Dear design office,

We sell hand tools to joinery colleges and to carpenters on site, and we want a smoothing plane under our own label: the short hand plane that takes the last thin shavings off a board. We expect to sell 20,000 a year and can pay about 85 US dollars each, ex works.

It has to share a toolbox tray, so no more than 280 mm long and 70 mm wide, and it should weigh under 1.8 kg. Our customers already buy spare cutters of the common 2 inch pattern, 50.8 mm wide and 2 mm thick with an 11.2 mm central slot. Those must fit.

Apprentices will set it up themselves. They need to take shavings of 0.05 mm, so depth must be finely adjustable by hand. The edge should draw right inside the sole and reach at least 0.5 mm below it. Edges get honed out of square, so it must tilt at least 1° each way. The gap ahead of the edge should close to 0.5 mm or less for difficult hardwood and open to at least 1.5 mm for rough work; a screwdriver is fine for that. The cutter comes out for honing several times a day, without tools, and nothing in that should need more than 50 N from a thumb.

Allow for a push of 200 N from the rear hand and 100 N from the front one. Many of the workshops are unheated and damp, and the sole must stay flat from one season to the next.

The maker we have in mind is a general hand-tool works. It has forging, presses, heat treatment, a joinery shop, machining, welding and an iron foundry, and it buys in plastic mouldings, die and investment castings, plating, springs and standard fasteners.

Regards,
Purchasing

---

**What the push does to the cutter**

I set the cutter at 45°, bevel down. A bevel-up cutter on a low bed is simpler, but its bevel faces the shaving and leaves no flat face for a chipbreaker, which difficult hardwood needs. With a 25° bevel, 20° of clearance remains behind the edge.

At this pitch a push of 300 N from both hands sends 300 × cos 45° = 212 N up the cutter. A clamp of 800 N with friction of 0.15 on both faces holds 2 × 0.15 × 800 = 240 N. So 800 N is the clamp's working load, and the depth feed must overcome those 240 N.

**A sole that stays flat in a damp shop**

A beech body is cheap, but beech moves about 0.2% across the grain for each 1% of moisture. Over 60 mm of depth, a 5% change is 0.6 mm, or twelve shavings. Steel milled from solid stays flat, but a block of 250 × 60 × 40 mm weighs 4.7 kg, most of it chips, and the price rules that out. Grey iron, sand cast, gives the shape directly.

The floor is 4 mm thick, and the cheeks taper from 3.7 mm at the floor to about 2.7 mm at their highest. The mouth cuts 52.2 mm out of the 60 mm width, so the cheeks carry the sole past it. They are about 28 mm high at its front edge. If the toe overhangs a board, 100 N on the knob 40 mm ahead gives 4,000 / (2 × 3 × 28² / 6) = 5 MPa.

The casting has 1 to 2° of draft and about 2 mm of stock on sole, sides and seats. Its mouth is cast closed and broached later. Sole and sides are ground; the faces left as cast are enamelled.

**Opening and closing the mouth**

A sliding toe plate would adjust the gap, but it puts a second surface into the sole that must be ground flush. I move the cutter's bed instead. This frog is a separate iron casting on milled seats, guided by an 8 mm rib in an 8.2 mm groove. Two screws through 7.7 mm slots let it slide 1.8 mm, closing the gap from 2.0 to 0.2 mm. A fine-adjusting screw behind it would be convenient, but this setting is rarely changed and the price is tight, so the frog is slid by hand.

**Clamping without tools**

A wedge needs a hammer, and a thumbscrew needs several turns each time. I choose a lever cap with a cam. Its keyhole drops over a screw in the frog, 45.5 mm from both the cam and the line near the cap's nose where it presses, so each end takes half the screw's force.

The cam reaches 6.72 mm from its pivot at the high point and 6.62 mm when shut, so it must climb 0.10 mm to open. A 0.38 mm leaf spring lies between cam and chipbreaker and keeps the turning cam from dragging the cutter out of its setting.

The cap is also the clamp's main spring, arched by 1.5 mm underneath. I estimate 4,500 N/mm at the screw, so a sixth of a turn past contact gives 0.176 × 4,500 = 800 N. Beside the keyhole about 32 mm of width and 6.2 mm of depth remain, a section modulus of about 200 mm³. The cam's climb over centre adds about 110 N at each end, so the stress peaks at 510 × 45.5 / 200 = 116 MPa. The screw has no stop and somebody will overtighten it, so the cap is ductile iron, which yields at 380 MPa and bends before it breaks.

**Depth in steps of a shaving**

A screw lying along the bed would lower the edge 0.75 mm a turn at a 1.06 mm pitch. I put a yoke between wheel and cutter, with arms of 19.4 and about 11 mm. That brings it to 0.42 mm a turn, so an eighth of a turn is one shaving.

The brass wheel is 28.5 mm across and runs on a steel stud. The thread is left-handed, so that turning clockwise from behind deepens the cut. The yoke is investment cast steel, since its fork, stem and finger would take several milling set-ups. Its finger enters a window in the chipbreaker.

The chipbreaker is pressed from 1.9 mm C45 and sits 1.2 mm behind the edge. Its nose is induction hardened, because every shaving rubs it; the arch stays soft.

**Squaring the edge**

A stamped lever pivots at the top of the frog. A disc on its short arm, 8.5 mm from the pivot, stands in the cutter's slot. Swinging 18° moves the disc 2.6 mm. Less 0.2 mm of play, over 86 mm to the point near the cap's nose where I take the cutter to turn, that tilts the edge 1.6°.

**Handles that draw down on the iron**

Both handles are beech, shaped in the joinery shop and held by steel rods with sunk brass nuts. One nut serves both. The tote's 81 mm foot overruns the sole's curved heel, so a narrow tail carries its end; the body is 249 mm long.

The tote's rod leans 32°. From the same nut, a rod at 26° would break out of the throat; at 32° about 3.5 mm of wood remains. A 200 N push acting 80 mm above the foot tips it about its toe, 54 mm from the rod's line, and pulls the rod with 200 × 80 / 54, about 300 N. The bore narrows to 6 mm under the nut, so the nut bears on 57 mm² at 5.3 MPa.

**Made and bought**

At 20,000 a year, press tools pay for the cutter, chipbreaker, lateral lever and leaf spring. The cutter is O1 tool steel, hardened and then ground. The clamp and chipbreaker screws, lever rivet and disc are cold headed. Wheel, stud and nuts are turned from bar. The lever cap is sand cast, and the cam lever is investment cast steel. Frog screws, washers, pins and the spring's rivet are bought.

**Putting it together**

1. Pin the cam into the cap and rivet on the leaf spring.
2. Rivet the disc to the lateral lever, and the lever to the frog with a spring washer behind.
3. Offer up wheel and yoke, drive the yoke's pin, and screw the stud in through the wheel.
4. Set the handles on the body, drive the rods by their slots and tighten the nuts.
5. Screw down the frog and start the cap screw.
6. Join chipbreaker and cutter, lay them on the frog, hook on the cap and close the cam.

**Check against the brief**

- Length and width: met, 250 × 60 mm against 280 × 70 mm.
- Mass: met, about 1.6 kg of the 1.8 kg allowed.
- Standard cutter: met; width (50.8 mm), thickness (2 mm) and slot (11.2 mm) are the pattern's.
- Mouth: met, 0.2 to 2.0 mm; 0.5 to 1.5 mm is asked.
- Depth: met. The edge draws about 0.9 mm inside the sole. It can go 1.2 × sin 45° = 0.85 mm below before the chipbreaker reaches the wood, at any mouth setting, and needs 0.5 mm.
- Shavings of 0.05 mm: the feed is fine enough; to be tested in wood.
- Tilt: 1.6° each way by geometry; to be tested, since the cutter has no fixed pivot.
- Cutter out without tools: open. It comes out by hand together with its chipbreaker, but parting the two for honing takes a screwdriver. Either the chipbreaker screw gets a head that fingers can turn, or the buyer must agree to the screwdriver; that is still to be asked.
- Thumb force: to be tested. I estimate 25 N at the intended screw setting, but it reaches 50 N a little over a third of a turn past contact. The screw needs a stop short of that, which isn't in the model yet.
- Hand loads: to be tested, above all at the tote's throat. Cheeks, clamp, rod and nut are worked out above.
- Flatness through the seasons: to be tested. The casting must be stress-relieved before grinding, which is still to be specified. The ground faces are bare iron and need oil.
- Price: not costed; quotes must show 85 US dollars or less before release. Sand castings, press tools, one nut for both handles and the hand-set frog serve it.

Weak spots still open: the depth wheel has a little over one turn of backlash. The cam is not hardened. The frog's overhanging top is grey iron in repeated bending, and only 1 mm of iron parts its two blind threaded holes; both need a cycling test, and the frog's bending stress has to be worked out first. If they fall short, the cam must be hardened, the frog's top thickened and the stud's hole made shallower. The tote sits on an as-cast boss and nib.

design.py (build123d, millimetres) builds the pieces and their assembly, and ends with product, the parts list, where each made piece names the folder of its shop programs. Its other words: bodies: what moves as one, the first standing still; joins: how the copies of a body hold; joints: a tree, each at 0 in the pose drawn; after: joints that move first; holds_by: the pair that keeps a setting, or hand, or load; lifts_off: kept on by its weight, or free to be pulled out; lifted: off the floor for this move; stops: copies that meet at the end of a range; loops: pins that close a linkage; followers: pushed along until they touch; order: each copy with the way it comes from, and how far; show: about six seconds of the product at work; set: formed after fitting; along: threaded on before the wire is fixed; pushed: stays until it is moved on; limbs: a latch, tab or flap that bends as part of its piece; yearly: how many are made in a year; spec: the ratings, loads, sizes and flows of such a product; turn: leaves its place by turning. Part 1 of 2:

FILE: design.py
"""No. 4 smoothing plane: x = 0 at the cutting edge, the toe toward +x, the sole on z = 0."""
from math import cos, radians, sin, tan

from build123d import *


BED_ANGLE = 45
BED = Plane.XY.rotated((0, BED_ANGLE, 180))  # X runs up the iron from its edge, Z stands on its upper face
UP = (Align.CENTER, Align.CENTER, Align.MIN)
DOWN = (Align.CENTER, Align.CENTER, Align.MAX)
ACROSS = Rot(90, 0, 0)

# Threads and pins
NO12, NO12_DRILL, PITCH = 5.5, 4.5, 1.058  # No. 12-24
BIG, BIG_DRILL = 7.14, 6.1  # 9/32-24
FINE, FINE_DRILL, FINE_PITCH = 8, 7.2, 0.75  # M8 x 0.75, so that the chipbreaker holds two and a half turns
ENGAGE, TAP_PAST, DRILL_PAST = 8, 1.7, 3.4  # thread in use, and how far tap and drill pass it
PIN_D, YOKE_PIN_L, CAM_PIN_L = 3, 20, 18  # solid pins, ISO 2338 m6
PIN_TIGHT, PIN_FREE = 2.98, 3.03  # reamed: tight in the steel of yoke and cam, running in the iron of frog and cap
SLOT_W, SLOT_DEEP = 1.2, 1.6  # for the screwdriver

# Body
STOCK, DRAFT, ROOT = 2, 2, 2  # machining stock, draft and root fillet of the sand castings
WIDTH, INSIDE, FLOOR, EASE = 60, 52.6, 4, 0.5
TOE, TOE_CORNER, HEEL, HEEL_CORNER, TAIL = 63, 51.5, -175, -162, -186.5
CHEEK = [(-159, 9.5), (-128, 11.5), (-103, 13.5), (-85, 16.5), (-69, 22.5), (-56, 30), (-45, 36.5), (-28, 40.5),
         (-16, 39), (-6, 33.5), (8, 24), (20, 17.5), (36, 12), (50, 8.5)]
RIM_Z, RIM_W = 5.5, 5.5
RIB_X, RIB_Z, RIB_T = 15.5, 18.5, 3.5
MOUTH_FRONT, MOUTH_BACK, MOUTH_W, THROAT_Z = 2, -4, 52.2, 1
RAMP_L, RAMP_H = 14, 3  # the cut along the bed that bevels the mouth's back, flush with the frog as it stands
GUIDE_W, GUIDE_Z, GUIDE_X = 8, 7, (-20, -11.5)
HIGH_SEAT, HIGH_X, SEAT_W = 15, (-54, -30), 13  # the frog's high seats
LOW_SEAT, LOW_X, LOW_SIZE = 2.5, -13, (28, 20, 5)  # its low seats, sunk into the floor behind the mouth: length, width, corner
LOW_SEATS = [(LOW_X, side * (GUIDE_W + LOW_SIZE[1]) / 2) for side in (-1, 1)]
FROG_SCREWS = [(-36, -11), (-36, 11)]  # slackened, they let the frog slide by hand to set the mouth
KNOB_X, RING_D, RING_Z, KNOB_Z = 39.5, 31, 8, 5.5
KNOB_BOSS_D, KNOB_BOSS_Z = 11.5, 16
TOTE_BOSS_X, TOTE_BOSS_D, TOTE_BOSS_Z = -166.5, 15, 15
NIB_X, NIB_D, NIB_H = TOTE_BOSS_X + 33.3, 6.6, 4.5

# Tote, knob and their nuts
TOTE_T, TOTE_R, TOTE_TOE, TOTE_LEAN = 24.5, 12, -105.5, 32
TOTE_BACK = [(-183, -22), (-189.5, 36.5, 55), (-140.5, 84.5, 11), (-158, 103.5, 13), (-150, 125)]  # x, z, radius
TOTE_FRONT = [(-88, 104), (-118, 61.5, 120), (-156.5, 19.5, 13), (-90, 9)]
TOTE_TOP = [(-160, 109), (-130, 99.5), (-98, 73)]
TOTE_AXIS = Plane((-117, 0, 89)).rotated((0, TOTE_LEAN, 0))  # on top of the nut
TOTE_SEAT = (TOTE_AXIS.origin.Z - TOTE_BOSS_Z) / cos(radians(TOTE_LEAN))  # from there down to the boss
TOTE_HOLES = [(TOTE_BOSS_X, 15.875, 14.5), (NIB_X, 7.1, NIB_H + 1)]  # x, diameter, depth
BORE_D, NUT_BORE, KNOB_RECESS, HOLE_CHAMFER = 7.9, 11.1, 12.7, 1.2
TOTE_NECK, TOTE_NECK_END = 6, 44  # the bore narrows under the nut, to give it a broad seat
BALL_D, BALL_Z, BALL_END, KNOB_TOP, NECK_R, KNOB_FLARE, KNOB_FOOT_D = 37, 47, 48, 64.5, 8.5, 30, 26.5
NUT_D, NUT_L, KNOB_NUT_Z = 10.8, 18, KNOB_TOP - 0.3
NUT_EDGE, TAKE_UP = 0.2, 2  # its chamfer, and its spare thread for when the wood shrinks
TOTE_ROD = TOTE_SEAT - NUT_L + 2 * ENGAGE
KNOB_ROD = KNOB_NUT_Z - KNOB_BOSS_Z - NUT_L + 2 * ENGAGE
ROD_THREAD, ROD_SLOT = 14, 0.8

# Iron and chipbreaker, on the bed; outlines are halves, as x, y, radius
IRON_W, IRON_T, BEVEL, IRON_SLOT = 50.8, 2, 25, 11.2  # the standard 2 inch plane iron
IRON_PLAN = [(0, IRON_W / 2), (125, IRON_W / 2, 40), (162.5, 15, 5), (164, 0, 60)]
SLOT_END, EYE_X, EYE_D = 149, 40, 16.6
CHIP_T, CHIP_L = 1.9, 122.5
CHIP_PLAN = [(0, IRON_W / 2), (91, IRON_W / 2, 20), (CHIP_L - 1.5, 15, 2), (CHIP_L, 0, 50)]
SETBACK, NOSE_ANGLE, NOSE_BEVEL, ARCH_R, ARCH_H, ARCH_FALL, ARCH_ROOT = 1.2, 18.5, 50, 30, 2.5, 13, 6
NOSE_STOCK, UNDERCUT = 0.3, 2  # ground off under the nose, at an angle that closes its front edge on the iron first
NOSE_HARD = 6  # hardened so far behind its edge, against the shaving's wear; arch and thread stay soft
CHIP_SCREW_X, CHIP_HEAD_D, CHIP_HEAD_H, CHIP_SCREW_L = 78, 15.8, 3.5, 4.8
WINDOW, OPENING = (4.4, 12, 0.6), (17, 12.5)  # for the yoke's finger and the cap screw
RETRACT, ADVANCE, SKEW, SKEW_X = 1.6, 2.5, 1.8, 20  # the iron's travel up and down the bed, its swing each way, and where it swings

# Lever cap, on the bed
CAP_UNDER, CAP_NOSE, CAP_END, CAP_W = ARCH_H + CHIP_T, 13, 111, 49
CAP_PLAN = [(CAP_NOSE, CAP_W / 2, 2), (52, CAP_W / 2, 3), (77, 11, 70), (CAP_END, 9.5, 2)]
CAP_TOP = [(CAP_NOSE - 1, 7), (30, 9.5), (55, 11.8), (85, 12.7), (CAP_END + 1, 13.4)]
CAP_PARTING = CAP_UNDER + 1.6  # of its mould, at the crown of its arch
CAP_ARCH = [(24, CAP_UNDER), (53, CAP_PARTING - 0.1), (82, CAP_UNDER)]  # it lets the cap spring: the whole clamp has about 4500 N/mm at the screw
CAP_SCREW_X, CAP_SEAT, CAP_HEAD_D, CAP_HEAD_H = 60, 11.4, 10.7, 3.2
CAP_THREAD = ENGAGE + 1  # in the frog, with a turn to spare; screwed in or out, it sets how hard the cam clamps
CAP_SCREW_L, CAP_PLAIN = CAP_SEAT + IRON_T + ENGAGE, 7.3  # its length, and the plain shank under its head
KEY_X, KEY_D, KEY_W, KEY_SEAT = 49, 11.5, 7.6, 11.5
CAM_X, CAM_Z, CAM_W, CAM_SLOT, CAM_SLOT_X = 105.5, 8.9, 7, 7.4, 100
CAM_HUB, CAM_BACK, CAM_L, CAM_LEAF_W = 5.1, 4.4, 33.5, 17.5
CAM_THROW, CAM_PAST, CAM_OPEN = 2, 18, 100  # the lobe's offset, how far past centre it shuts, and its swing
SPRING_T, SPRING_W, SPRING_X, SPRING_SLOPE, SPRING_R = 0.38, 10, (83.5, 92, 111), 17, 3
SPRING_SEAT, CHANNEL_W = CAP_UNDER + 0.6, SPRING_W + 0.3  # the channel that keeps the leaf from turning on its rivet
RIVET_X, RIVET_TOP, RIVET_D, RIVET_HEAD = 88, 12.8, 3, 5.2

# Depth adjuster
STUD_Z, STUD_X, STUD_L, STUD_SHORT, STUD_RELIEF = 40, -65, 25, 8, (4, 2)
WHEEL_X, WHEEL_D, WHEEL_L, WHEEL_RIM, BAND_GROOVE = -68.2, 28.5, 19.3, 8.1, 1.1
BAND_GROOVES = [WHEEL_L - WHEEL_RIM * k / 3 for k in (1, 2)]
HUB_D, NECK_D, FLANGE, NECK_W = 14.5, 10.2, 1.8, 6.4
DISH_D, DISH_DEEP = 23, 4
WHEEL_IN, WHEEL_OUT = (360 * travel / PITCH for travel in (STUD_X - WHEEL_X, 5.3))  # degrees toward the frog and away from it
YOKE_X, YOKE_Z, YOKE_W, YOKE_HUB, YOKE_TIP, YOKE_TOP = 94, -10, 6.4, 4, 3.2, CHIP_T
FORK_GAP, FORK_W, FORK_T, FORK_END = 10.8, 17.4, 3.4, 6.1
FORK_ARCH, FORK_LEG, FORK_TOP, STEM_T = 3, 6, 10.5, (5.6, 6.6)  # heights over the round ends, and the stem at fork and hub
YOKE_AT = BED.from_local_coords((YOKE_X, 0, YOKE_Z))
FORK_AT = Vector(WHEEL_X - FLANGE - NECK_W / 2, 0, STUD_Z) - YOKE_AT

# Lateral adjuster, on the bed
LEVER_X, LEVER_Z, LEVER_T, LEVER_W, LEVER_END_W, LEVER_L = 114.5, -5, 1.9, 10, 4.5, 62.5
LEVER_KNEE, LEVER_DROOP, LEVER_R, TAB_L, TAB_H, TAB_OUT = 11.5, 6, 2.9, 17, 5, 0.3
DISC_ARM, DISC_D, DISC_H, STUB_D, PEEN_D, PEEN_H = 8.5, 10.8, 2.6, 4, 6, 1.2
LEVER_SWING = 18  # each way; there the lever leaves the way to the tote's nut free
PIVOT_D, PIVOT_HEAD, PIVOT_HEAD_H, PIVOT_BACK, PIVOT_PAD = 5, 10, 1.5, -9.5, 6  # the rivet turns in the frog, its head behind a milled pad
TAIL_D, TAIL_BORE, ROLL_D, ROLL_H = 3.2, 2, 4.8, 0.7  # its hollow tail, rolled over on the lever
BRAKE_GAP = 0.7  # under the rivet's head, for the spring washer that brakes the lever and is 0.9 or more when free

# Frog
FROG_W, FROG_BACK, FROG_PLATE, FROG_TOE, FROG_CORNER, FROG_TOP = 46, -56, 4, 6.5, 109, 123
SPINE_W, SPINE_Z, BOSS_TOP, FROG_FOOT = 20, -13.5, 48, (-17, -8)
FORK_ROOM_X, FORK_ROOM_Z = -68, 51.8  # the step that clears the yoke's shoulders; it is kept shallow, since the spine carries the cam's force
FROG_TRAVEL, FROG_SPARE = MOUTH_FRONT - 0.2, 0.4  # forward to a mouth of 0.2, and room behind so that it can always be set flush
WASHER_Z, WASHER_T, WELL_W = 21.5, 1.6, 14
FROG_SLOT, GROOVE_W, GROOVE_Z = (NO12 + FROG_TRAVEL + FROG_SPARE, 5.8), GUIDE_W + 0.2, GUIDE_Z + 1
FROG_SLOTS = [(x - (FROG_TRAVEL - FROG_SPARE) / 2, y) for x, y in FROG_SCREWS]
WELLS = [(x - FROG_TRAVEL + 0.5, y) for x, y in FROG_SCREWS]
FROG_SCREW_L, FROG_HEAD_D, FROG_HEAD_H = 15.9, 9, 4.8  # No. 12 fillister head
FROG_POCKETS = {  # on the bed: middle, length, width, corner radius, floor
    "screw pocket": (CHIP_SCREW_X + (RETRACT - ADVANCE) / 2, CHIP_HEAD_D + RETRACT + ADVANCE, 20, 6, -6.5),
    "lever recess": (LEVER_X, 31, DISC_D + 2 * DISC_ARM * sin(radians(LEVER_SWING)), 6, LEVER_Z),
    "disc relief": (LEVER_X - DISC_ARM - 1.3, 11, 13, 4, LEVER_Z - PEEN_H - 0.6),
    "yoke slot": (YOKE_X - 3, 21, YOKE_W + 0.6, 3.4, SPINE_Z - 1.5),
}


def bed(x, z):
    """A place on the bed, seen from the side."""
    p = BED.from_local_coords((x, 0, z))
    return p.X, p.Z


def rounded(corners, close=False):
    """A line through corners (x, y) or (x, y, radius)."""
    radii = [c[2] if len(c) > 2 else 0 for c in corners]
    with BuildLine() as line:
        FilletPolyline([c[:2] for c in corners], radius=radii if close else radii[1:-1], close=close)
    return line.wire()


def outline(corners):
    with BuildSketch() as inside:
        make_face(rounded(corners, close=True).edges())
    return inside.sketch


def mirrored(half):
    """The corners of half an outline, and their mirror images about X."""
    return [(c[0], -c[1], *c[2:]) for c in half if c[1]] + half[::-1]


def turned(corners):
    """A round solid about Z, from corners (r, z) or (r, z, radius)."""
    with BuildPart() as solid:
        with BuildSketch(Plane.XZ):
            add(outline(corners))
        revolve(axis=Axis.Z)
    return solid.part


def tapped(thread, drill, depth):
    """A blind tapped hole, down from z = 0."""
    point = drill / 2 / tan(radians(59))
    return turned([(0, 0), (thread / 2, 0), (thread / 2, -depth - TAP_PAST), (drill / 2, -depth - TAP_PAST),
                   (drill / 2, -depth - DRILL_PAST), (0, -depth - DRILL_PAST - point)])


def boss(d, low, high, root, edge):
    """A drafted cast boss with a fillet at its root."""
    r, skirt = d / 2, d / 2 + root + 0.2
    return turned([(0, low - 1), (skirt, low - 1), (skirt, low), (r, low, root),
                   (r - (high - low) * tan(radians(DRAFT)), high, edge), (0, high)])


def pad(x, y, width, top):
    """A drafted cast pad on the body's floor, from x[0] to x[1]."""
    with BuildPart() as block:
        with BuildSketch(Plane.XY.offset(FLOOR - 1)), Locations((sum(x) / 2, y)):
            RectangleRounded(x[1] - x[0], width, 3)
        extrude(amount=top - FLOOR + 1)
        draft(block.faces().sort_by(Axis.Z)[1:-1], Plane.XY.offset(FLOOR), DRAFT)
    return block.part


def body_plan(inset=0.0):
    """The sole from above, with the stock on its sides."""
    side = WIDTH / 2 + STOCK + 0.5
    with BuildSketch() as plan:
        with BuildLine():
            toe = ThreePointArc((TOE_CORNER - inset, -side), (TOE - inset, 0), (TOE_CORNER - inset, side))
            heel = ThreePointArc((HEEL_CORNER + inset, -side), (HEEL + inset, 0), (HEEL_CORNER + inset, side))
            Line(toe @ 0, heel @ 0)
            Line(toe @ 1, heel @ 1)
        make_face()
    return plan.sketch


def cheek_line():
    """The top of the humped cheeks, from the heel's rim to the toe's."""
    with BuildLine() as line:
        top = Spline(CHEEK)
        TangentArc(top @ 0, (HEEL_CORNER - 3.5, RIM_Z), tangent=-(top % 0))
        TangentArc(top @ 1, (TOE_CORNER + 3.5, RIM_Z), tangent=top % 1)
    return line.wire()


def body_casting():
    """The body as cast, sole down, with stock on sole, sides and seats, and its mouth still closed."""
    with BuildPart() as trough:
        with BuildSketch(Plane.YZ.offset(TAIL)):
            add(outline([(-INSIDE / 2, FLOOR, ROOT), (INSIDE / 2, FLOOR, ROOT), (INSIDE / 2 + 1.2, 50), (-INSIDE / 2 - 1.2, 50)]))
        extrude(amount=260)
        with BuildPart(mode=Mode.SUBTRACT):  # leaves the low rims at toe and heel
            Box(400, 80, 2 * RIM_Z)
            extrude(Pos(Z=RIM_Z) * body_plan(RIM_W), amount=-3, taper=20, mode=Mode.SUBTRACT)
    with BuildPart() as body:
        extrude(Pos(Z=-STOCK) * body_plan(), amount=45, dir=(0, 0, 1), taper=1.2)
        with BuildSketch(Plane.XZ):
            with BuildLine() as side:
                add(cheek_line())
                back, *_, front = side.vertices().sort_by(Axis.X)
                Polyline(back, (TAIL, RIM_Z), (TAIL, -5), (TOE + 5, -5), (TOE + 5, RIM_Z), front)
            make_face()
        extrude(amount=WIDTH, both=True, mode=Mode.INTERSECT)
        add(trough.part, mode=Mode.SUBTRACT)
        with BuildSketch(Plane.XZ), Locations((RIB_X, 0)):  # the cross rib
            foot = RIB_T / 2 + 1
            add(outline([(-foot, 1), (foot, 1), (foot + 0.3, FLOOR - 1), (RIB_T / 2, RIB_Z, 1.5), (-RIB_T / 2, RIB_Z, 1.5), (-foot - 0.3, FLOOR - 1)]))
        extrude(amount=INSIDE / 2 + 1, both=True)
        for _, y in FROG_SCREWS:
            add(pad(HIGH_X, y, SEAT_W, HIGH_SEAT + STOCK))
        roots = body.edges().filter_by_position(Axis.Z, FLOOR - 0.01, FLOOR + 0.01).filter_by_position(Axis.Y, -20, 20)
        fillet(roots.filter_by_position(Axis.X, HIGH_X[0] - 1, RIB_X + 4), ROOT)
        add(pad(GUIDE_X, 0, GUIDE_W + 2 * STOCK, GUIDE_Z))
        fillet(body.edges(Select.NEW), ROOT)
        with BuildSketch(Plane.XY.offset(-STOCK)), Locations(((TAIL + TOTE_TOE) / 2, 0)):  # the tote's seat and the tail
            SlotOverall(TOTE_TOE - TAIL, TOTE_T + 0.5)
        extrude(amount=RIM_Z + STOCK, taper=DRAFT)
        with Locations((KNOB_X, 0)):
            add(boss(RING_D, FLOOR, RING_Z, 1.4, 1.2))
            add(boss(KNOB_BOSS_D + 2 * STOCK, RING_Z, KNOB_BOSS_Z + STOCK, ROOT, 0.8))
        with Locations((TOTE_BOSS_X, 0)):
            add(boss(TOTE_BOSS_D, RIM_Z, TOTE_BOSS_Z + 3.5, ROOT, 0.8))
        with Locations(TOTE_AXIS.offset(-TOTE_SEAT)):  # the boss ends square to the rod
            Box(24, 24, 10, align=UP, mode=Mode.SUBTRACT)
        with Locations((NIB_X, 0)):
            add(boss(NIB_D, RIM_Z, RIM_Z + NIB_H, 1.5, 2))
        with BuildSketch(Plane.XZ):  # the throat: stock for the bevel under the iron, and a lip that leans away from the shaving
            add(outline([(MOUTH_BACK + 1, THROAT_Z, ROOT), (MOUTH_FRONT, THROAT_Z, ROOT), (MOUTH_FRONT + 2.5, 7), (MOUTH_BACK - 1.5, 7)]))
        extrude(amount=MOUTH_W / 2 - 0.4, both=True, mode=Mode.SUBTRACT)
    return body.part


def make_body():
    with BuildPart() as body:
        add(body_casting())
        Box(400, WIDTH, 50, align=UP, mode=Mode.INTERSECT)
        sole, (near, *_, far) = body.faces().sort_by(Axis.Z)[0], body.faces().sort_by(Axis.Y)
        chamfer(sole.edges() + near.edges() + far.edges(), EASE)
        with Locations(((MOUTH_FRONT + MOUTH_BACK) / 2, 0)):
            Box(MOUTH_FRONT - MOUTH_BACK, MOUTH_W, 14, mode=Mode.SUBTRACT)
        with Locations(BED.offset(-IRON_T)):
            Box(RAMP_L, MOUTH_W, RAMP_H, align=(Align.MIN, Align.CENTER, Align.MIN), mode=Mode.SUBTRACT)
        with Locations((sum(HIGH_X) / 2, 0, HIGH_SEAT), (KNOB_X, 0, KNOB_BOSS_Z)):
            Box(30, FROG_W, 5, align=UP, mode=Mode.SUBTRACT)
        with BuildSketch(Plane.XY.offset(LOW_SEAT)), Locations(LOW_SEATS):
            RectangleRounded(*LOW_SIZE)
        extrude(amount=GUIDE_Z, mode=Mode.SUBTRACT)
        with BuildSketch(Plane.XY.offset(KNOB_Z)), Locations((KNOB_X, 0)):
            Circle(KNOB_FOOT_D / 2 + 0.25)
            Circle(KNOB_BOSS_D / 2, mode=Mode.SUBTRACT)
        extrude(amount=15, mode=Mode.SUBTRACT)
        with Locations(TOTE_AXIS.offset(-TOTE_SEAT), (KNOB_X, 0, KNOB_BOSS_Z), *[(x, y, HIGH_SEAT) for x, y in FROG_SCREWS]):
            add(tapped(NO12, NO12_DRILL, ENGAGE), mode=Mode.SUBTRACT)
    return body.part


def frog_casting():
    """The frog as cast, drawn square to its face, with stock on face, seats, stud boss and rivet pad."""
    face, back, nose, behind = -IRON_T + STOCK, -IRON_T - FROG_PLATE, STUD_X - STOCK, PIVOT_BACK - STOCK
    with BuildPart() as spine:
        with BuildSketch(BED.offset(face)), Locations((YOKE_X, 0)):
            Rectangle(90, SPINE_W + 1)
        extrude(amount=-40, taper=DRAFT)
        with BuildSketch(Plane.XZ):
            add(outline([bed(60, face - 2), (FROG_BACK + 5, STUD_Z - 9), (nose, STUD_Z - 7, 1.5), (nose, sum(bed(0, SPINE_Z)) - nose, 3),
                         (*bed(YOKE_X + 6, SPINE_Z), 8), (*bed(YOKE_X + 12, behind), 3), bed(FROG_TOP + 1, behind), bed(FROG_TOP + 1, face - 2)]))
        extrude(amount=FROG_W, both=True, mode=Mode.INTERSECT)
    with BuildPart() as frog:
        with BuildSketch(Plane.XZ):
            add(outline([bed(0, face), bed(0, -3), (FROG_FOOT[1], LOW_SEAT - STOCK), (FROG_FOOT[0], LOW_SEAT - STOCK), (HIGH_X[1] + 3.5, HIGH_SEAT - STOCK, 2),
                         (FROG_BACK, HIGH_SEAT - STOCK, 0.8), (FROG_BACK, 41, 12), (*bed(83, back - 1), 30), bed(FROG_TOP + 1, back), bed(FROG_TOP + 1, face)]))
        extrude(amount=FROG_W, both=True)
        add(spine.part)
        fillet([e for e in frog.edges(Select.NEW) if BED.to_local_coords(e.center()).X < FROG_TOP], ROOT)
        with BuildSketch(BED.offset(face)):
            with BuildLine():
                top = ThreePointArc((FROG_CORNER, -FROG_W / 2), (FROG_TOP, 0), (FROG_CORNER, FROG_W / 2))
                Polyline(top @ 0, (FROG_TOE, -FROG_W / 2), (FROG_TOE, FROG_W / 2), top @ 1)
            make_face()
        extrude(amount=-40, taper=1.2, mode=Mode.INTERSECT)
    return frog.part

def make_frog():
    with BuildPart() as frog:
        add(frog_casting())
        split(bisect_by=BED.offset(-IRON_T), keep=Keep.BOTTOM)
        split(bisect_by=Plane.XY.offset(LOW_SEAT))
        with Locations((HIGH_X[1] + 4, 0, HIGH_SEAT), (STUD_X, 0, BOSS_TOP), (FORK_ROOM_X, 0, FORK_ROOM_Z)):  # the high seat, the face of the stud's boss and the step above it
            Box(40, WIDTH, 20, align=(Align.MAX, Align.CENTER, Align.MAX), mode=Mode.SUBTRACT)
        with Locations((0, 0, GROOVE_Z)):
            Box(60, GROOVE_W, 10, align=DOWN, mode=Mode.SUBTRACT)
        with BuildSketch(), Locations(FROG_SLOTS):
            SlotOverall(*FROG_SLOT)
        extrude(amount=WASHER_Z + 2, mode=Mode.SUBTRACT)
        with BuildSketch(Plane.XY.offset(WASHER_Z)), Locations([(x + 15, y) for x, y in WELLS]):  # wells for the screws
            SlotCenterToCenter(30, WELL_W)
        extrude(amount=25, mode=Mode.SUBTRACT)
        with Locations(Plane((STUD_X, 0, STUD_Z), z_dir=(-1, 0, 0))):
            add(tapped(NO12, NO12_DRILL, STUD_SHORT), mode=Mode.SUBTRACT)
        for x, length, width, corner, floor in FROG_POCKETS.values():
            with BuildSketch(BED), Locations((x, 0)):
                RectangleRounded(length, width, corner)
            extrude(amount=floor, mode=Mode.SUBTRACT)
        with Locations(BED.offset(-IRON_T)):
            with Locations((CAP_SCREW_X, 0)):
                add(tapped(BIG, BIG_DRILL, CAP_THREAD), mode=Mode.SUBTRACT)
            with Locations((LEVER_X, 0)):
                Hole(PIVOT_D / 2 + 0.05, 12)
        with Locations(BED.offset(PIVOT_BACK)), Locations((LEVER_X - PIVOT_PAD, 0)):
            Box(20, FROG_W, 2 * STOCK, align=(Align.MIN, Align.CENTER, Align.MAX), mode=Mode.SUBTRACT)
        with Locations(Pos(YOKE_AT) * ACROSS):
            Hole(PIN_FREE / 2)
    return frog.part


def iron_slot():
    """The long slot, with an eye that the chipbreaker screw's head passes."""
    with BuildSketch() as slot:
        with Locations(((EYE_X + SLOT_END) / 2, 0)):
            SlotOverall(SLOT_END - EYE_X, IRON_SLOT)
        with Locations((EYE_X, 0)):
            Circle(EYE_D / 2)
        fillet(slot.vertices().filter_by_position(Axis.X, EYE_X + 1, EYE_X + EYE_D), 2)
    return slot.sketch


def make_iron():
    with BuildPart() as iron:
        with BuildSketch():
            add(outline(mirrored(IRON_PLAN)))
            add(iron_slot(), mode=Mode.SUBTRACT)
        extrude(amount=-IRON_T)
        split(bisect_by=Plane.XY.rotated((0, BEVEL, 0)))
    return iron.part


def chip_line():
    """The middle of the chipbreaker's section: its nose, the crest and the root of its arch, and its top."""
    up, down, mid = radians(NOSE_ANGLE), radians(ARCH_FALL), CHIP_T / 2
    nose, r, half = (SETBACK - mid * sin(up), mid * cos(up) - NOSE_STOCK), ARCH_R + mid, (up + down) / 2
    peak = ARCH_H + mid - r + r / cos(half) * cos(up - half)
    crest = nose[0] + (peak - nose[1]) / tan(up)
    return [nose, (crest, peak, r), (crest + (peak - mid) / tan(down), mid, ARCH_ROOT + mid), (CHIP_L + 1, mid)]


def make_chipbreaker():
    with BuildPart() as chip:
        with BuildSketch(Plane.XZ):
            trace(rounded(chip_line()), CHIP_T)
        extrude(amount=IRON_W, both=True)
        with BuildSketch():
            add(outline(mirrored(CHIP_PLAN)))
            with Locations((CAP_SCREW_X, 0)):
                SlotOverall(*OPENING, mode=Mode.SUBTRACT)
            with Locations((CHIP_SCREW_X, 0)):
                Circle(FINE / 2, mode=Mode.SUBTRACT)
            with Locations((YOKE_X, 0)):
                RectangleRounded(*WINDOW, mode=Mode.SUBTRACT)
        extrude(amount=10, both=True, mode=Mode.INTERSECT)
        split(bisect_by=Plane((SETBACK, 0, 0)).rotated((0, -NOSE_BEVEL, 0)), keep=Keep.BOTTOM)
        with Locations(Plane((SETBACK, 0, 0)).rotated((0, -UNDERCUT, 0))):  # the ground land that seals on the iron
            Box(6, 2 * IRON_W, 1, align=DOWN, mode=Mode.SUBTRACT)
    return chip.part


def cap_casting():
    """The lever cap as cast, arched, with stock under its nose and its neck."""
    with BuildPart() as cap:
        with BuildSketch(Plane.XY.offset(CAP_UNDER - STOCK)):
            add(outline(mirrored(CAP_PLAN)))
        extrude(amount=12, taper=DRAFT)
        with BuildSketch(Plane.XZ):
            with BuildLine():
                top = Spline(CAP_TOP)
                Polyline(top @ 0, (CAP_TOP[0][0], 0), (CAP_TOP[-1][0], 0), top @ 1)
            make_face()
        extrude(amount=CAP_W, both=True, mode=Mode.INTERSECT)
        fillet(max(cap.faces(), key=lambda f: f.area * f.normal_at().Z).edges(), 0.8)
        split(bisect_by=Plane.XY.offset(CAP_PARTING))  # below the parting it is drafted the other way
        extrude(cap.faces().sort_by(Axis.Z)[0], amount=CAP_PARTING - CAP_UNDER + STOCK, taper=DRAFT)
        with BuildSketch(Plane.XZ):
            with BuildLine():
                arch = ThreePointArc(CAP_ARCH)
                Polyline(arch @ 0, (CAP_ARCH[0][0] - 8, 0), (CAP_ARCH[-1][0] + 8, 0), arch @ 1)
            make_face()
        extrude(amount=CAP_W, both=True, mode=Mode.SUBTRACT)
    return cap.part


def make_lever_cap():
    with BuildPart() as cap:
        add(cap_casting())
        split(bisect_by=Plane.XY.offset(CAP_UNDER))
        for z, width in ((0, KEY_W), (CAP_SEAT, KEY_SEAT)):  # the keyhole, and the seat of the screw's head
            with BuildSketch(Plane.XY.offset(z)), Locations(((KEY_X + CAP_SCREW_X) / 2, 0)):
                SlotCenterToCenter(CAP_SCREW_X - KEY_X, width)
            extrude(amount=15, mode=Mode.SUBTRACT)
        with Locations((KEY_X, 0)):
            Hole(KEY_D / 2)
        with Locations((CAM_SLOT_X, 0)):
            Box(20, CAM_SLOT, 40, align=(Align.MIN, Align.CENTER, Align.CENTER), mode=Mode.SUBTRACT)
        with Locations((CAP_SCREW_X, 0, SPRING_SEAT)):
            Box(CAP_END, CHANNEL_W, 2, align=(Align.MIN, Align.CENTER, Align.MAX), mode=Mode.SUBTRACT)
        with Locations(Pos(CAM_X, 0, CAM_Z) * ACROSS):
            Hole(PIN_FREE / 2)
        with Locations((RIVET_X, 0, RIVET_TOP)):
            CounterSinkHole(RIVET_D / 2 + 0.05, RIVET_HEAD / 2, counter_sink_angle=90)
    return cap.part


def cam_casting():
    """The cam lever about its pivot, shut: the lobe has passed centre and the flat behind it has landed."""
    lobe = Vector(0, -CAM_THROW).rotate(Axis.Z, -CAM_PAST)
    flat = CHIP_T + SPRING_T - CAM_Z
    with BuildPart() as cam:
        with BuildSketch(Plane.XZ):
            Circle(CAM_HUB)
            with Locations((0, CAM_BACK)):
                Rectangle(12, 2, align=(Align.CENTER, Align.MIN), mode=Mode.SUBTRACT)
            with Locations(lobe):
                Circle(lobe.Y - flat)
            with BuildLine():
                back = Spline((0, CAM_BACK), (12, 5.5), (22, 5.5), (30, 1.5), (CAM_L + 0.5, -4), tangents=((1, 0), (0.4, -1)))
                tip = Line(back @ 1, (CAM_L - 1.3, -4.8))
                under = Spline(tip @ 1, (28.5, 0.3), (21, 3.3), (12, 2.4), (7, -1.8), (5, flat))
                Polyline(under @ 1, (lobe.X, flat), (0, 0), back @ 0)
            make_face()
        extrude(amount=CAM_LEAF_W, both=True)
        with BuildSketch():  # the leaf for the thumb
            with BuildLine():
                neck = Polyline((-7, 0), (-7, CAM_W / 2), (6.5, CAM_W / 2))
                Spline(neck @ 1, (14, 6), (22.5, CAM_LEAF_W / 2), (30, 5.8), (CAM_L, 0), tangents=((1, 0), (0, -1)))
                mirror(about=Plane.XZ)
            make_face()
        extrude(amount=10, both=True, mode=Mode.INTERSECT)
    return cam.part


def make_cam_lever():
    with BuildPart() as cam:
        add(cam_casting())
        with Locations(ACROSS):
            Hole(PIN_TIGHT / 2)
    return cam.part


def spring_line():
    """The middle of the leaf spring, as the shut cam holds it down on the chipbreaker."""
    start, knee, end = SPRING_X
    high, low, r = SPRING_SEAT - SPRING_T / 2, CHIP_T + SPRING_T / 2, SPRING_R + SPRING_T / 2
    return [(start, high), (knee, high, r), (knee + (high - low) / tan(radians(SPRING_SLOPE)), low, r), (end, low)]


def make_cap_spring():
    with BuildPart() as spring:
        with BuildSketch(Plane.XZ):
            trace(rounded(spring_line()), SPRING_T)
        extrude(amount=SPRING_W / 2, both=True)
        fillet(spring.edges().filter_by(Axis.Z), 1)
        with Locations((RIVET_X, 0)):
            Hole(RIVET_D / 2 + 0.05)
    return spring.part


def make_spring_rivet():
    """A 90 degree countersunk rivet, as set."""
    r, grip = RIVET_D / 2, RIVET_TOP - SPRING_SEAT + SPRING_T
    return turned([(0, 0), (RIVET_HEAD / 2, 0), (r, r - RIVET_HEAD / 2), (r, -grip), (1.5 * r, -grip), (1.5 * r, -grip - 1.2, 0.6), (0, -grip - 1.2)])


def yoke_casting():
    """The yoke about its pivot: a tapered finger, a stem, and a fork with round ends."""
    x, z, reach = FORK_AT.X, FORK_AT.Z, YOKE_TOP - YOKE_Z
    stem = [(x, z, FORK_T), (x, z + FORK_LEG, FORK_T), (x, z + FORK_TOP, STEM_T[0]), (0, 0, STEM_T[1])]
    with BuildPart() as yoke:
        with BuildSketch(Plane.XZ):
            Circle(YOKE_HUB)
            add(outline([(*bed(YOKE_TIP / 2, reach), 0.5), (*bed(-YOKE_TIP / 2, reach), 0.5), bed(0.1 - YOKE_HUB, 0), bed(YOKE_HUB - 0.1, 0)]))
            add(outline([(u + t / 2, v) for u, v, t in stem] + [(u - t / 2, v) for u, v, t in stem[::-1]]))
            with Locations((x, z)):
                Circle(FORK_END / 2)
        extrude(amount=FORK_W, both=True)
        with BuildSketch(Plane.YZ):
            add(outline(mirrored([(z - 5, FORK_W / 2), (z + FORK_TOP - 3, FORK_W / 2, 5), (z + FORK_TOP, YOKE_W / 2, 1), (15, YOKE_W / 2)])), rotation=90)
            with Locations((0, z + FORK_ARCH - 5)):
                SlotCenterToCenter(10, FORK_GAP, rotation=90, mode=Mode.SUBTRACT)
        extrude(amount=20, both=True, mode=Mode.INTERSECT)
    return yoke.part


def make_yoke():
    with BuildPart() as yoke:
        add(yoke_casting())
        with Locations(ACROSS):
            Hole(PIN_TIGHT / 2)
    return yoke.part


def slotted(corners, top, width=SLOT_W):
    """A round piece with a screwdriver slot in its top."""
    with BuildPart() as piece:
        add(turned(corners))
        with Locations((0, 0, top)):
            Box(20, width, SLOT_DEEP, align=DOWN, mode=Mode.SUBTRACT)
    return piece.part


def make_depth_stud():
    """Its shoulder on z = 0: both threads are left-handed, so the wheel's stop on the frog only tightens the short end."""
    relief_d, relief_l = STUD_RELIEF
    return slotted([(0, -STUD_SHORT), (NO12 / 2 - 0.5, -STUD_SHORT), (NO12 / 2, 0.5 - STUD_SHORT), (NO12 / 2, -relief_l), (relief_d / 2, -relief_l),
                    (relief_d / 2, 0), (BIG / 2, 0), (BIG / 2, STUD_L - 0.8), (BIG / 2 - 0.8, STUD_L), (0, STUD_L)], STUD_L)


def make_depth_wheel():
    bore, hub, neck, r, rim, dish = BIG / 2, HUB_D / 2, NECK_D / 2, WHEEL_D / 2, WHEEL_L - WHEEL_RIM, WHEEL_L - DISH_DEEP
    with BuildPart() as wheel:
        add(turned([(bore, 0), (hub - 0.4, 0), (hub, 0.4), (hub, FLANGE), (neck, FLANGE), (neck, FLANGE + NECK_W), (hub, FLANGE + NECK_W),
                    (hub, rim, 0.4), (r - 0.4, rim), (r, rim + 0.4), (r, WHEEL_L - 0.4), (r - 0.4, WHEEL_L), (DISH_D / 2, WHEEL_L), (DISH_D / 2, dish, 0.4), (bore, dish)]))
        with BuildSketch(Plane.XZ), Locations([(r, z) for z in BAND_GROOVES]):  # they part the rim into three bands, whose knurl is drawn smooth
            Rectangle(2, BAND_GROOVE)
        revolve(axis=Axis.Z, mode=Mode.SUBTRACT)
    return wheel.part


def lever_plan(tab):
    """The lateral lever laid flat about its pivot; tab: the corners that stand out from its near edge."""
    nose, w, edge = -DISC_ARM - LEVER_W / 2, LEVER_W / 2, LEVER_END_W / 2
    return [(nose, w, w - 0.5), (nose, -w, w - 0.5), (LEVER_KNEE + 1, -w), (LEVER_L - TAB_L, -edge), (LEVER_L, -edge, 1.5),
            *tab, (LEVER_L - TAB_L, edge), (LEVER_KNEE + 1, w)]


def thumb_tab(root):
    return [(LEVER_L, root), (LEVER_L, root + TAB_H, TAB_H - 0.5), (LEVER_L - TAB_L / 2, root + TAB_H, 2 * TAB_H), (LEVER_L - TAB_L, root)]


def make_lateral_lever():
    fold = LEVER_END_W / 2 + TAB_OUT
    with BuildPart() as straight:
        with BuildSketch():
            add(outline(lever_plan([(LEVER_L, fold), (LEVER_L - TAB_L, fold)])))
        extrude(amount=LEVER_T)
        with BuildSketch(Plane.YZ.offset(LEVER_L - TAB_L)), Locations((fold, -LEVER_R)):
            Circle(LEVER_R + LEVER_T)
            Circle(LEVER_R, mode=Mode.SUBTRACT)
            Rectangle(5, 5, align=Align.MIN, mode=Mode.INTERSECT)
        extrude(amount=TAB_L)
        with BuildSketch(Plane((0, fold + LEVER_R, -LEVER_R), x_dir=(1, 0, 0), z_dir=(0, 1, 0))):
            add(outline(thumb_tab(0)))
        extrude(amount=LEVER_T)
    knee = Axis((LEVER_KNEE, 0, -LEVER_R), (0, 1, 0))
    tail, root = straight.part.split(Plane.YZ.offset(LEVER_KNEE), keep=Keep.BOTH)
    with BuildPart() as lever:
        add(root)
        revolve(root.faces().sort_by(Axis.X)[-1], knee, LEVER_DROOP)
        add(tail.rotate(knee, LEVER_DROOP))
        Hole(TAIL_D / 2 + 0.05)
        with Locations((-DISC_ARM, 0)):
            Hole(STUB_D / 2 + 0.05)
    return lever.part


def peened(z):
    """The disc's tail as set, below z."""
    return [(STUB_D / 2, z), (PEEN_D / 2, z), (PEEN_D / 2, z - PEEN_H, 0.4), (0, z - PEEN_H)]


def disc_head():
    return [(0, DISC_H), (DISC_D / 2, DISC_H, 0.3), (DISC_D / 2, 0, 0.3), (STUB_D / 2, 0)]


def make_lateral_disc():
    return turned(disc_head() + peened(-LEVER_T))


def pivot_head():
    under = LEVER_Z - PIVOT_BACK + BRAKE_GAP
    top = under + PIVOT_HEAD_H
    return [(0, top), (PIVOT_HEAD / 2, top, 0.8), (PIVOT_HEAD / 2, under), (PIVOT_D / 2, under), (PIVOT_D / 2, 0), (TAIL_D / 2, 0)]


def pivot_hollow(end):
    return [(TAIL_BORE / 2, end), (TAIL_BORE / 2, 0.2 - LEVER_T), (0, 0.5 - LEVER_T)]


def make_lever_rivet():
    """Its shoulder on z = 0. It is set on the lever, between its own head and tail, so the frog takes none of that force."""
    end = -LEVER_T - ROLL_H
    return turned(pivot_head() + [(TAIL_D / 2, -LEVER_T), (ROLL_D / 2, -LEVER_T), (ROLL_D / 2, end, 0.5)] + pivot_hollow(end))


def shank(d, length):
    return [(0, -length), (d / 2 - 0.5, -length), (d / 2, 0.5 - length), (d / 2, 0)]


def cap_screw_head():
    return [(CAP_HEAD_D / 2, 0), (CAP_HEAD_D / 2, CAP_HEAD_H / 2, 1.2), (CAP_HEAD_D / 5, CAP_HEAD_H, 7), (0, CAP_HEAD_H)]


def make_cap_screw():
    return slotted(shank(BIG, CAP_SCREW_L) + cap_screw_head(), CAP_HEAD_H)


def chip_screw_head():
    return [(CHIP_HEAD_D / 2, 0, 0.3), (CHIP_HEAD_D / 2, CHIP_HEAD_H, 0.5), (0, CHIP_HEAD_H)]


def make_chipbreaker_screw():
    return slotted(shank(FINE, CHIP_SCREW_L) + chip_screw_head(), CHIP_HEAD_H)


def make_frog_screw():
    return slotted(shank(NO12, FROG_SCREW_L) + [(FROG_HEAD_D / 2, 0), (FROG_HEAD_D / 2, FROG_HEAD_H - 1.1), (1.5, FROG_HEAD_H, 7), (0, FROG_HEAD_H)], FROG_HEAD_H, 1.5)


def ring(bore, d, t):
    return turned([(bore / 2, 0), (d / 2, 0), (d / 2, t), (bore / 2, t)])


def make_washer():
    return ring(6.4, 12, WASHER_T)


def make_spring_washer():
    return ring(5.3, 10, 0.5)  # DIN 137 A is bowed; drawn flat


def rod(d, length, end):
    with BuildPart() as bar:
        Cylinder(d / 2, length, align=UP)
        chamfer(bar.edges().filter_by(GeomType.CIRCLE), end)
    return bar.part


def make_yoke_pin():
    return rod(PIN_D, YOKE_PIN_L, 0.3)


def make_cam_pin():
    return rod(PIN_D, CAM_PIN_L, 0.3)


def handle_rod(length):
    """Slotted on top, for the screwdriver that drives it into the body."""
    with BuildPart() as bar:
        add(rod(NO12, length, 0.5))
        with Locations((0, 0, length)):
            Box(NO12 + 1, ROD_SLOT, SLOT_DEEP, align=DOWN, mode=Mode.SUBTRACT)
    return bar.part


def make_tote_rod():
    """It leans, so it is screwed out before the tote lifts off its upright boss."""
    return handle_rod(TOTE_ROD)


def make_knob_rod():
    return handle_rod(KNOB_ROD)


def make_barrel_nut():
    """Its top on z = 0."""
    with BuildPart() as nut:
        Cylinder(NUT_D / 2, NUT_L, align=DOWN)
        chamfer(nut.edges().filter_by(GeomType.CIRCLE), NUT_EDGE)
        with Locations(Plane.YX.offset(NUT_L)):
            add(tapped(NO12, NO12_DRILL, ENGAGE + TAKE_UP), mode=Mode.SUBTRACT)
        Box(NUT_D, SLOT_W, SLOT_DEEP, align=DOWN, mode=Mode.SUBTRACT)
    return nut.part


def knob_line():
    """The knob's outline as r, z: from the rim of its flat top over ball, neck and flare to its foot."""
    r, foot = BALL_D / 2, KNOB_FOOT_D / 2
    with BuildLine() as line:
        top = (r * r - (KNOB_TOP - BALL_Z) ** 2) ** 0.5
        ball = ThreePointArc((top, KNOB_TOP), (r, BALL_Z), Vector(0, BALL_Z) + Vector(r, 0).rotate(Axis.Z, -BALL_END))
        neck = JernArc(ball @ 1, ball % 1, NECK_R, BALL_END + KNOB_FLARE)
        flare = JernArc(neck @ 1, neck % 1, (foot - (neck @ 1).X) / (1 - cos(radians(KNOB_FLARE))), -KNOB_FLARE)
        Line(flare @ 1, (foot, KNOB_Z))
    return line.wire()

def make_knob():
    seat, recess = KNOB_NUT_Z - NUT_L, KNOB_BOSS_Z + 1
    with BuildPart() as knob:
        with BuildSketch(Plane.XZ):
            with BuildLine() as side:
                add(knob_line())
                Polyline((KNOB_FOOT_D / 2, KNOB_Z), (KNOB_RECESS / 2, KNOB_Z), (KNOB_RECESS / 2, recess), (BORE_D / 2, recess),
                         (BORE_D / 2, seat), (NUT_BORE / 2, seat), (NUT_BORE / 2, KNOB_TOP), side.vertices().sort_by(Axis.Y)[-1])
            make_face()
        revolve(axis=Axis.Z)
    return knob.part


def tote_crop():
    """From the side, all that lies between the tote's foot and its curved top."""
    with BuildSketch() as crop:
        with BuildLine():
            top = ThreePointArc(TOTE_TOP)
            Polyline(top @ 0, (TAIL - 10, TOTE_TOP[0][1]), (TAIL - 10, RIM_Z), (TOTE_TOP[-1][0], RIM_Z), top @ 1)
        make_face()
    return crop.sketch


def tote_grip():
    """The back and the front from the side, run on past foot and top."""
    return outline(TOTE_BACK + [(TOTE_FRONT[0][0], TOTE_BACK[-1][1])] + TOTE_FRONT + [(TOTE_FRONT[-1][0], TOTE_BACK[0][1])])


def make_tote():
    with BuildPart() as tote:
        with BuildSketch(Plane.XZ):
            add(tote_grip())
        extrude(amount=TOTE_T / 2, both=True)
        sides = tote.edges().filter_by(Axis.Y, reverse=True).filter_by_position(Axis.Z, TOTE_BACK[0][1] + 1, TOTE_BACK[-1][1] - 1)
        fillet(sides.filter_by_position(Axis.X, TAIL - 10, TOTE_FRONT[-1][0] - 1), TOTE_R)
        with BuildSketch(Plane.XZ):
            add(tote_crop())
        extrude(amount=TOTE_T, both=True, mode=Mode.INTERSECT)
        fillet(tote.faces().sort_by(Axis.Z)[-1].edges(), 0.5)  # broken by hand sanding
        with BuildSketch(Plane.XY.offset(RIM_Z)), Locations((TOTE_TOE - TOTE_T / 2, 0)):  # the round toe of the foot
            Rectangle(TOTE_T, 2 * TOTE_T, align=(Align.MIN, Align.CENTER))
            Circle(TOTE_T / 2, mode=Mode.SUBTRACT)
        extrude(amount=11, mode=Mode.SUBTRACT)
        for x, d, deep in TOTE_HOLES:
            with Locations(Plane((x, 0, RIM_Z), z_dir=(0, 0, -1))):
                CounterSinkHole(d / 2, d / 2 + HOLE_CHAMFER, deep, 90)
        with Locations(TOTE_AXIS.offset(5)):
            CounterBoreHole(TOTE_NECK / 2, NUT_BORE / 2, NUT_L + 5, TOTE_SEAT + 5)
        with Locations(TOTE_AXIS.offset(-TOTE_NECK_END)):
            Cylinder(BORE_D / 2, TOTE_SEAT - TOTE_NECK_END, align=DOWN, mode=Mode.SUBTRACT)
    return tote.part


if __name__ == "__main__":
    on_bed = BED.location
    on_stud = Pos(0, 0, STUD_Z) * Rot(0, -90, 0)
    on_lever = on_bed * Pos(LEVER_X, 0, LEVER_Z)
    from_behind = Rot(180, 0, 0)
    nut, screw, washer = make_barrel_nut(), make_frog_screw(), make_washer()
    wells = [Pos(x, y, WASHER_Z) for x, y in FROG_SCREWS]
    assembly = Compound(children=[
        Location() * make_body(),  # Body-1
        Location() * make_tote(),  # Tote-1
        TOTE_AXIS.location * Pos(Z=-TOTE_SEAT - ENGAGE) * make_tote_rod(),  # Tote rod-1
        TOTE_AXIS.location * Rot(Z=-15) * nut,  # Barrel nut-1
        Pos(KNOB_X, 0) * make_knob(),  # Knob-1
        Pos(KNOB_X, 0, KNOB_BOSS_Z - ENGAGE) * make_knob_rod(),  # Knob rod-1
        Pos(KNOB_X, 0, KNOB_NUT_Z) * Rot(Z=-45) * nut,  # Barrel nut-2
        Location() * make_frog(),  # Frog-1
        *[well * washer for well in wells],  # Washer
        *[well * Pos(Z=WASHER_T) * screw for well in wells],  # Frog screw
        Pos(STUD_X, 0) * on_stud * make_depth_stud(),  # Depth stud-1
        Pos(WHEEL_X, 0) * on_stud * make_depth_wheel(),  # Depth wheel-1
        Pos(YOKE_AT) * make_yoke(),  # Yoke-1
        Pos(YOKE_AT) * ACROSS * Pos(Z=-YOKE_PIN_L / 2) * make_yoke_pin(),  # Yoke pin-1
        on_lever * make_lateral_lever(),  # Lateral lever-1
        on_bed * Pos(LEVER_X, 0, PIVOT_BACK) * from_behind * make_spring_washer(),  # Spring washer-1
        on_lever * from_behind * make_lever_rivet(),  # Lever rivet-1
        on_lever * Pos(-DISC_ARM, 0, LEVER_T) * make_lateral_disc(),  # Lateral disc-1
        on_bed * make_iron(),  # Iron-1
        on_bed * make_chipbreaker(),  # Chipbreaker-1
        on_bed * Pos(CHIP_SCREW_X, 0, -IRON_T) * from_behind * make_chipbreaker_screw(),  # Chipbreaker screw-1
        on_bed * Pos(CAP_SCREW_X, 0, CAP_SEAT) * make_cap_screw(),  # Cap screw-1
        on_bed * make_lever_cap(),  # Lever cap-1
        on_bed * Pos(CAM_X, 0, CAM_Z) * make_cam_lever(),  # Cam lever-1
        on_bed * Pos(CAM_X, 0, CAM_Z) * ACROSS * Pos(Z=-CAM_PIN_L / 2) * make_cam_pin(),  # Cam pin-1
        on_bed * make_cap_spring(),  # Cap spring-1
        on_bed * Pos(RIVET_X, 0, RIVET_TOP) * make_spring_rivet(),  # Spring rivet-1
    ])


def made(folder, material, finish, *threads, **more):
    return {"folder": folder, "material": material, "finish": finish, "threads": list(threads), **more}


def thread(male, d, start, end, pitch=PITCH):
    return {"male": male, "d": d, "pitch": pitch, "from": start, "to": end}


def along_z(male, d, start, end, x=0.0, y=0.0, pitch=PITCH):
    return thread(male, d, (x, y, start), (x, y, end), pitch)


at = BED.from_local_coords
JAPAN, STEEL, ZINC_PLATE, WOOD, WIRE = "#4c4641 paint", "steel", "zinc steel", "#6b5c47 wood", "cold-heading steel C10C"
TAPPED = ENGAGE + TAP_PAST
KEY_RANGE = [(BIG - KEY_W) / 2, CAP_SCREW_X - KEY_X + (KEY_D - BIG) / 2]
product = {
    "name": "No. 4 smoothing plane",
    "yearly": 20000,
    "pieces": {
        # Body and frog are masked for painting: sole, sides, seats and bed stay bare; one finish each
        "Body": made("body", "cast iron", JAPAN, along_z(False, NO12, KNOB_BOSS_Z, KNOB_BOSS_Z - TAPPED, KNOB_X),
                     thread(False, NO12, TOTE_AXIS.offset(-TOTE_SEAT).origin, TOTE_AXIS.offset(-TOTE_SEAT - TAPPED).origin),
                     *[along_z(False, NO12, HIGH_SEAT, HIGH_SEAT - TAPPED, x, y) for x, y in FROG_SCREWS]),
        "Frog": made("frog", "cast iron", "#2c2a29 paint", thread(False, NO12, (STUD_X, 0, STUD_Z), (STUD_X + STUD_SHORT + TAP_PAST, 0, STUD_Z)),
                     thread(False, BIG, at((CAP_SCREW_X, 0, -IRON_T)), at((CAP_SCREW_X, 0, -IRON_T - CAP_THREAD - TAP_PAST)))),
        "Tote": made("tote", "beech", WOOD),
        "Knob": made("knob", "beech", WOOD),
        "Tote rod": made("tote_rod", "mild steel S235", ZINC_PLATE, along_z(True, NO12, 0, ROD_THREAD), along_z(True, NO12, TOTE_ROD, TOTE_ROD - ROD_THREAD)),
        "Knob rod": made("knob_rod", "mild steel S235", ZINC_PLATE, along_z(True, NO12, 0, ROD_THREAD), along_z(True, NO12, KNOB_ROD, KNOB_ROD - ROD_THREAD)),
        "Barrel nut": made("barrel_nut", "brass C360", "nickel", along_z(False, NO12, -NUT_L, TAPPED + TAKE_UP - NUT_L)),
        "Washer": {"bought": "ISO7089 M6"},
        "Frog screw": {"bought": "slotted fillister screw No. 12-24 x 5/8", "material": "steel", "finish": STEEL, "grams": 4.9, "threads": [along_z(True, NO12, 0, -FROG_SCREW_L)]},
        # Both threads of the stud, and those of wheel and frog that take it, are left-handed, which only the depth joint's pitch says
        "Depth stud": made("depth_stud", "free-cutting steel 11SMnPb30", "blackened steel", along_z(True, NO12, -STUD_RELIEF[1], -STUD_SHORT), along_z(True, BIG, 0, STUD_L)),
        "Depth wheel": made("depth_wheel", "brass C360", "#7a6c55 brass", along_z(False, BIG, 0, WHEEL_L - DISH_DEEP)),
        "Yoke": made("yoke", "cast steel", ZINC_PLATE),
        "Yoke pin": {"bought": "ISO2338 3x20"},
        "Lateral lever": made("lateral_lever", "steel C45", ZINC_PLATE),
        "Spring washer": {"bought": "DIN137 M5"},
        "Lever rivet": made("lever_rivet", WIRE, ZINC_PLATE, set=True),
        "Lateral disc": made("lateral_disc", WIRE, ZINC_PLATE, set=True),
        "Iron": made("iron", "tool steel O1", "#6c686a steel"),
        "Chipbreaker": made("chipbreaker", "steel C45", STEEL, along_z(False, FINE, 0, CHIP_T, CHIP_SCREW_X, pitch=FINE_PITCH)),
        "Chipbreaker screw": made("chipbreaker_screw", WIRE, ZINC_PLATE, along_z(True, FINE, -FINE_PITCH, -CHIP_SCREW_L, pitch=FINE_PITCH)),
        "Cap screw": made("cap_screw", WIRE, "nickel", along_z(True, BIG, -CAP_SCREW_L, -CAP_PLAIN)),
        # The cap is the clamp's spring and must bend before it breaks: its ductile iron is ASTM A536 80-55-06, which yields at 380 MPa
        "Lever cap": made("lever_cap", "ductile iron", "nickel"),
        "Cam lever": made("cam_lever", "cast steel", "nickel"),
        "Cam pin": {"bought": "ISO2338 3x18"},
        "Cap spring": made("cap_spring", "spring steel", "blackened steel", flexible=True),
        "Spring rivet": {"bought": "countersunk rivet GB/T 869 3 x 11", "material": "steel", "finish": "nickel", "grams": 0.7, "set": True},
    },
    # A screwdriver sets the cap screw (the clamp's force) and the chipbreaker (its setback, along the iron's slot); both stand fixed here
    "bodies": {
        "frame": ["Body-1"],
        "frog": ["Frog-1", "Depth stud-1", "Spring washer-1", "Cap screw-1"],
        "cap": ["Lever cap-1", "Cap spring-1", "Spring rivet-1"],
        "wheel": ["Depth wheel-1"],
        "yoke": ["Yoke-1", "Yoke pin-1"],
        "cutter": ["Iron-1", "Chipbreaker-1", "Chipbreaker screw-1"],
        "lateral": ["Lateral lever-1", "Lateral disc-1", "Lever rivet-1"],
        "cam": ["Cam lever-1", "Cam pin-1"],
    },
    "joins": [["Yoke pin-1", "Yoke-1", "press"], ["Cam pin-1", "Cam lever-1", "press"], ["Lever rivet-1", "Lateral lever-1", "stake"],
              ["Lateral disc-1", "Lateral lever-1", "stake"], ["Spring rivet-1", "Cap spring-1", "stake"]],
    "joints": [  # lifted: the plane is held off the bench while its edge is set below the sole
        {"name": "mouth", "type": "slide", "on": "frame", "moves": "frog", "at": (sum(HIGH_X) / 2, 0, HIGH_SEAT), "axis": (1, 0, 0),
         "range": [0, FROG_TRAVEL], "holds_by": ["Washer-1", "Frog-1"]},
        {"name": "depth", "type": "screw", "on": "frog", "moves": "wheel", "at": (WHEEL_X, 0, STUD_Z), "axis": (1, 0, 0), "pitch": -PITCH,
         "range": [-WHEEL_IN, WHEEL_OUT], "lifted": True},
        {"name": "yoke", "type": "hinge", "on": "frog", "moves": "yoke", "at": YOKE_AT, "axis": (0, 1, 0), "range": [-10, 16]},
        # The cutter has no pivot: it slips under the cap, and is taken to swing about a fixed place near the cap's nose
        {"name": "cutter", "type": "turn-slide", "on": "frog", "moves": "cutter", "at": at((SKEW_X, 0, 0)), "axis": -BED.x_dir, "about": BED.z_dir,
         "range": {"slide": [-RETRACT, ADVANCE], "turn": [-SKEW, SKEW]}, "holds_by": ["Lever cap-1", "Chipbreaker-1"], "lifted": True},
        {"name": "lateral", "type": "hinge", "on": "frog", "moves": "lateral", "at": at((LEVER_X, 0, LEVER_Z)), "axis": BED.z_dir,
         "range": [-LEVER_SWING, LEVER_SWING], "holds_by": ["Spring washer-1", "Lever rivet-1"], "lifted": True},
        # The cap rocks on its screw's head and lifts off at the eye. It is drawn just touching; a sixth of a turn more on the screw clamps with about 800 N
        {"name": "keyhole", "type": "slide", "on": "frog", "moves": "cap", "at": at((CAP_SCREW_X, 0, CAP_SEAT)), "axis": BED.x_dir,
         "range": KEY_RANGE, "lifts_off": True, "after": {"cam": CAM_OPEN}, "holds_by": ["Cap screw-1", "Lever cap-1"]},
        # The clamp's force, passed on by the leaf, holds the cam past centre; the leaf alone only steadies it
        {"name": "cam", "type": "hinge", "on": "cap", "moves": "cam", "at": at((CAM_X, 0, CAM_Z)), "axis": (0, 1, 0),
         "range": [0, CAM_OPEN], "holds_by": ["Cap spring-1", "Cam lever-1"]},
    ],
    "followers": [{"joint": "yoke", "between": ["Yoke-1", "Depth wheel-1"], "pushed": True},
                  {"joint": "cutter.slide", "between": ["Chipbreaker-1", "Yoke-1"], "pushed": True},
                  {"joint": "leaf", "between": ["leaf", "Cam lever-1"], "toward": 1}],
    "loops": [{"between": ["cutter", "lateral"], "type": "slot", "at": at((LEVER_X - DISC_ARM, 0, 0)), "axis": BED.z_dir, "along": BED.x_dir}],
    "limbs": [{"name": "leaf", "of": "Cap spring-1", "box": [(SPRING_X[1], -SPRING_W, 0), (SPRING_X[2] + 1, SPRING_W, SPRING_SEAT + 1)],
               "at": at((SPRING_X[1], 0, SPRING_SEAT)), "axis": (0, 1, 0), "range": [-0.5, 6.5]}],
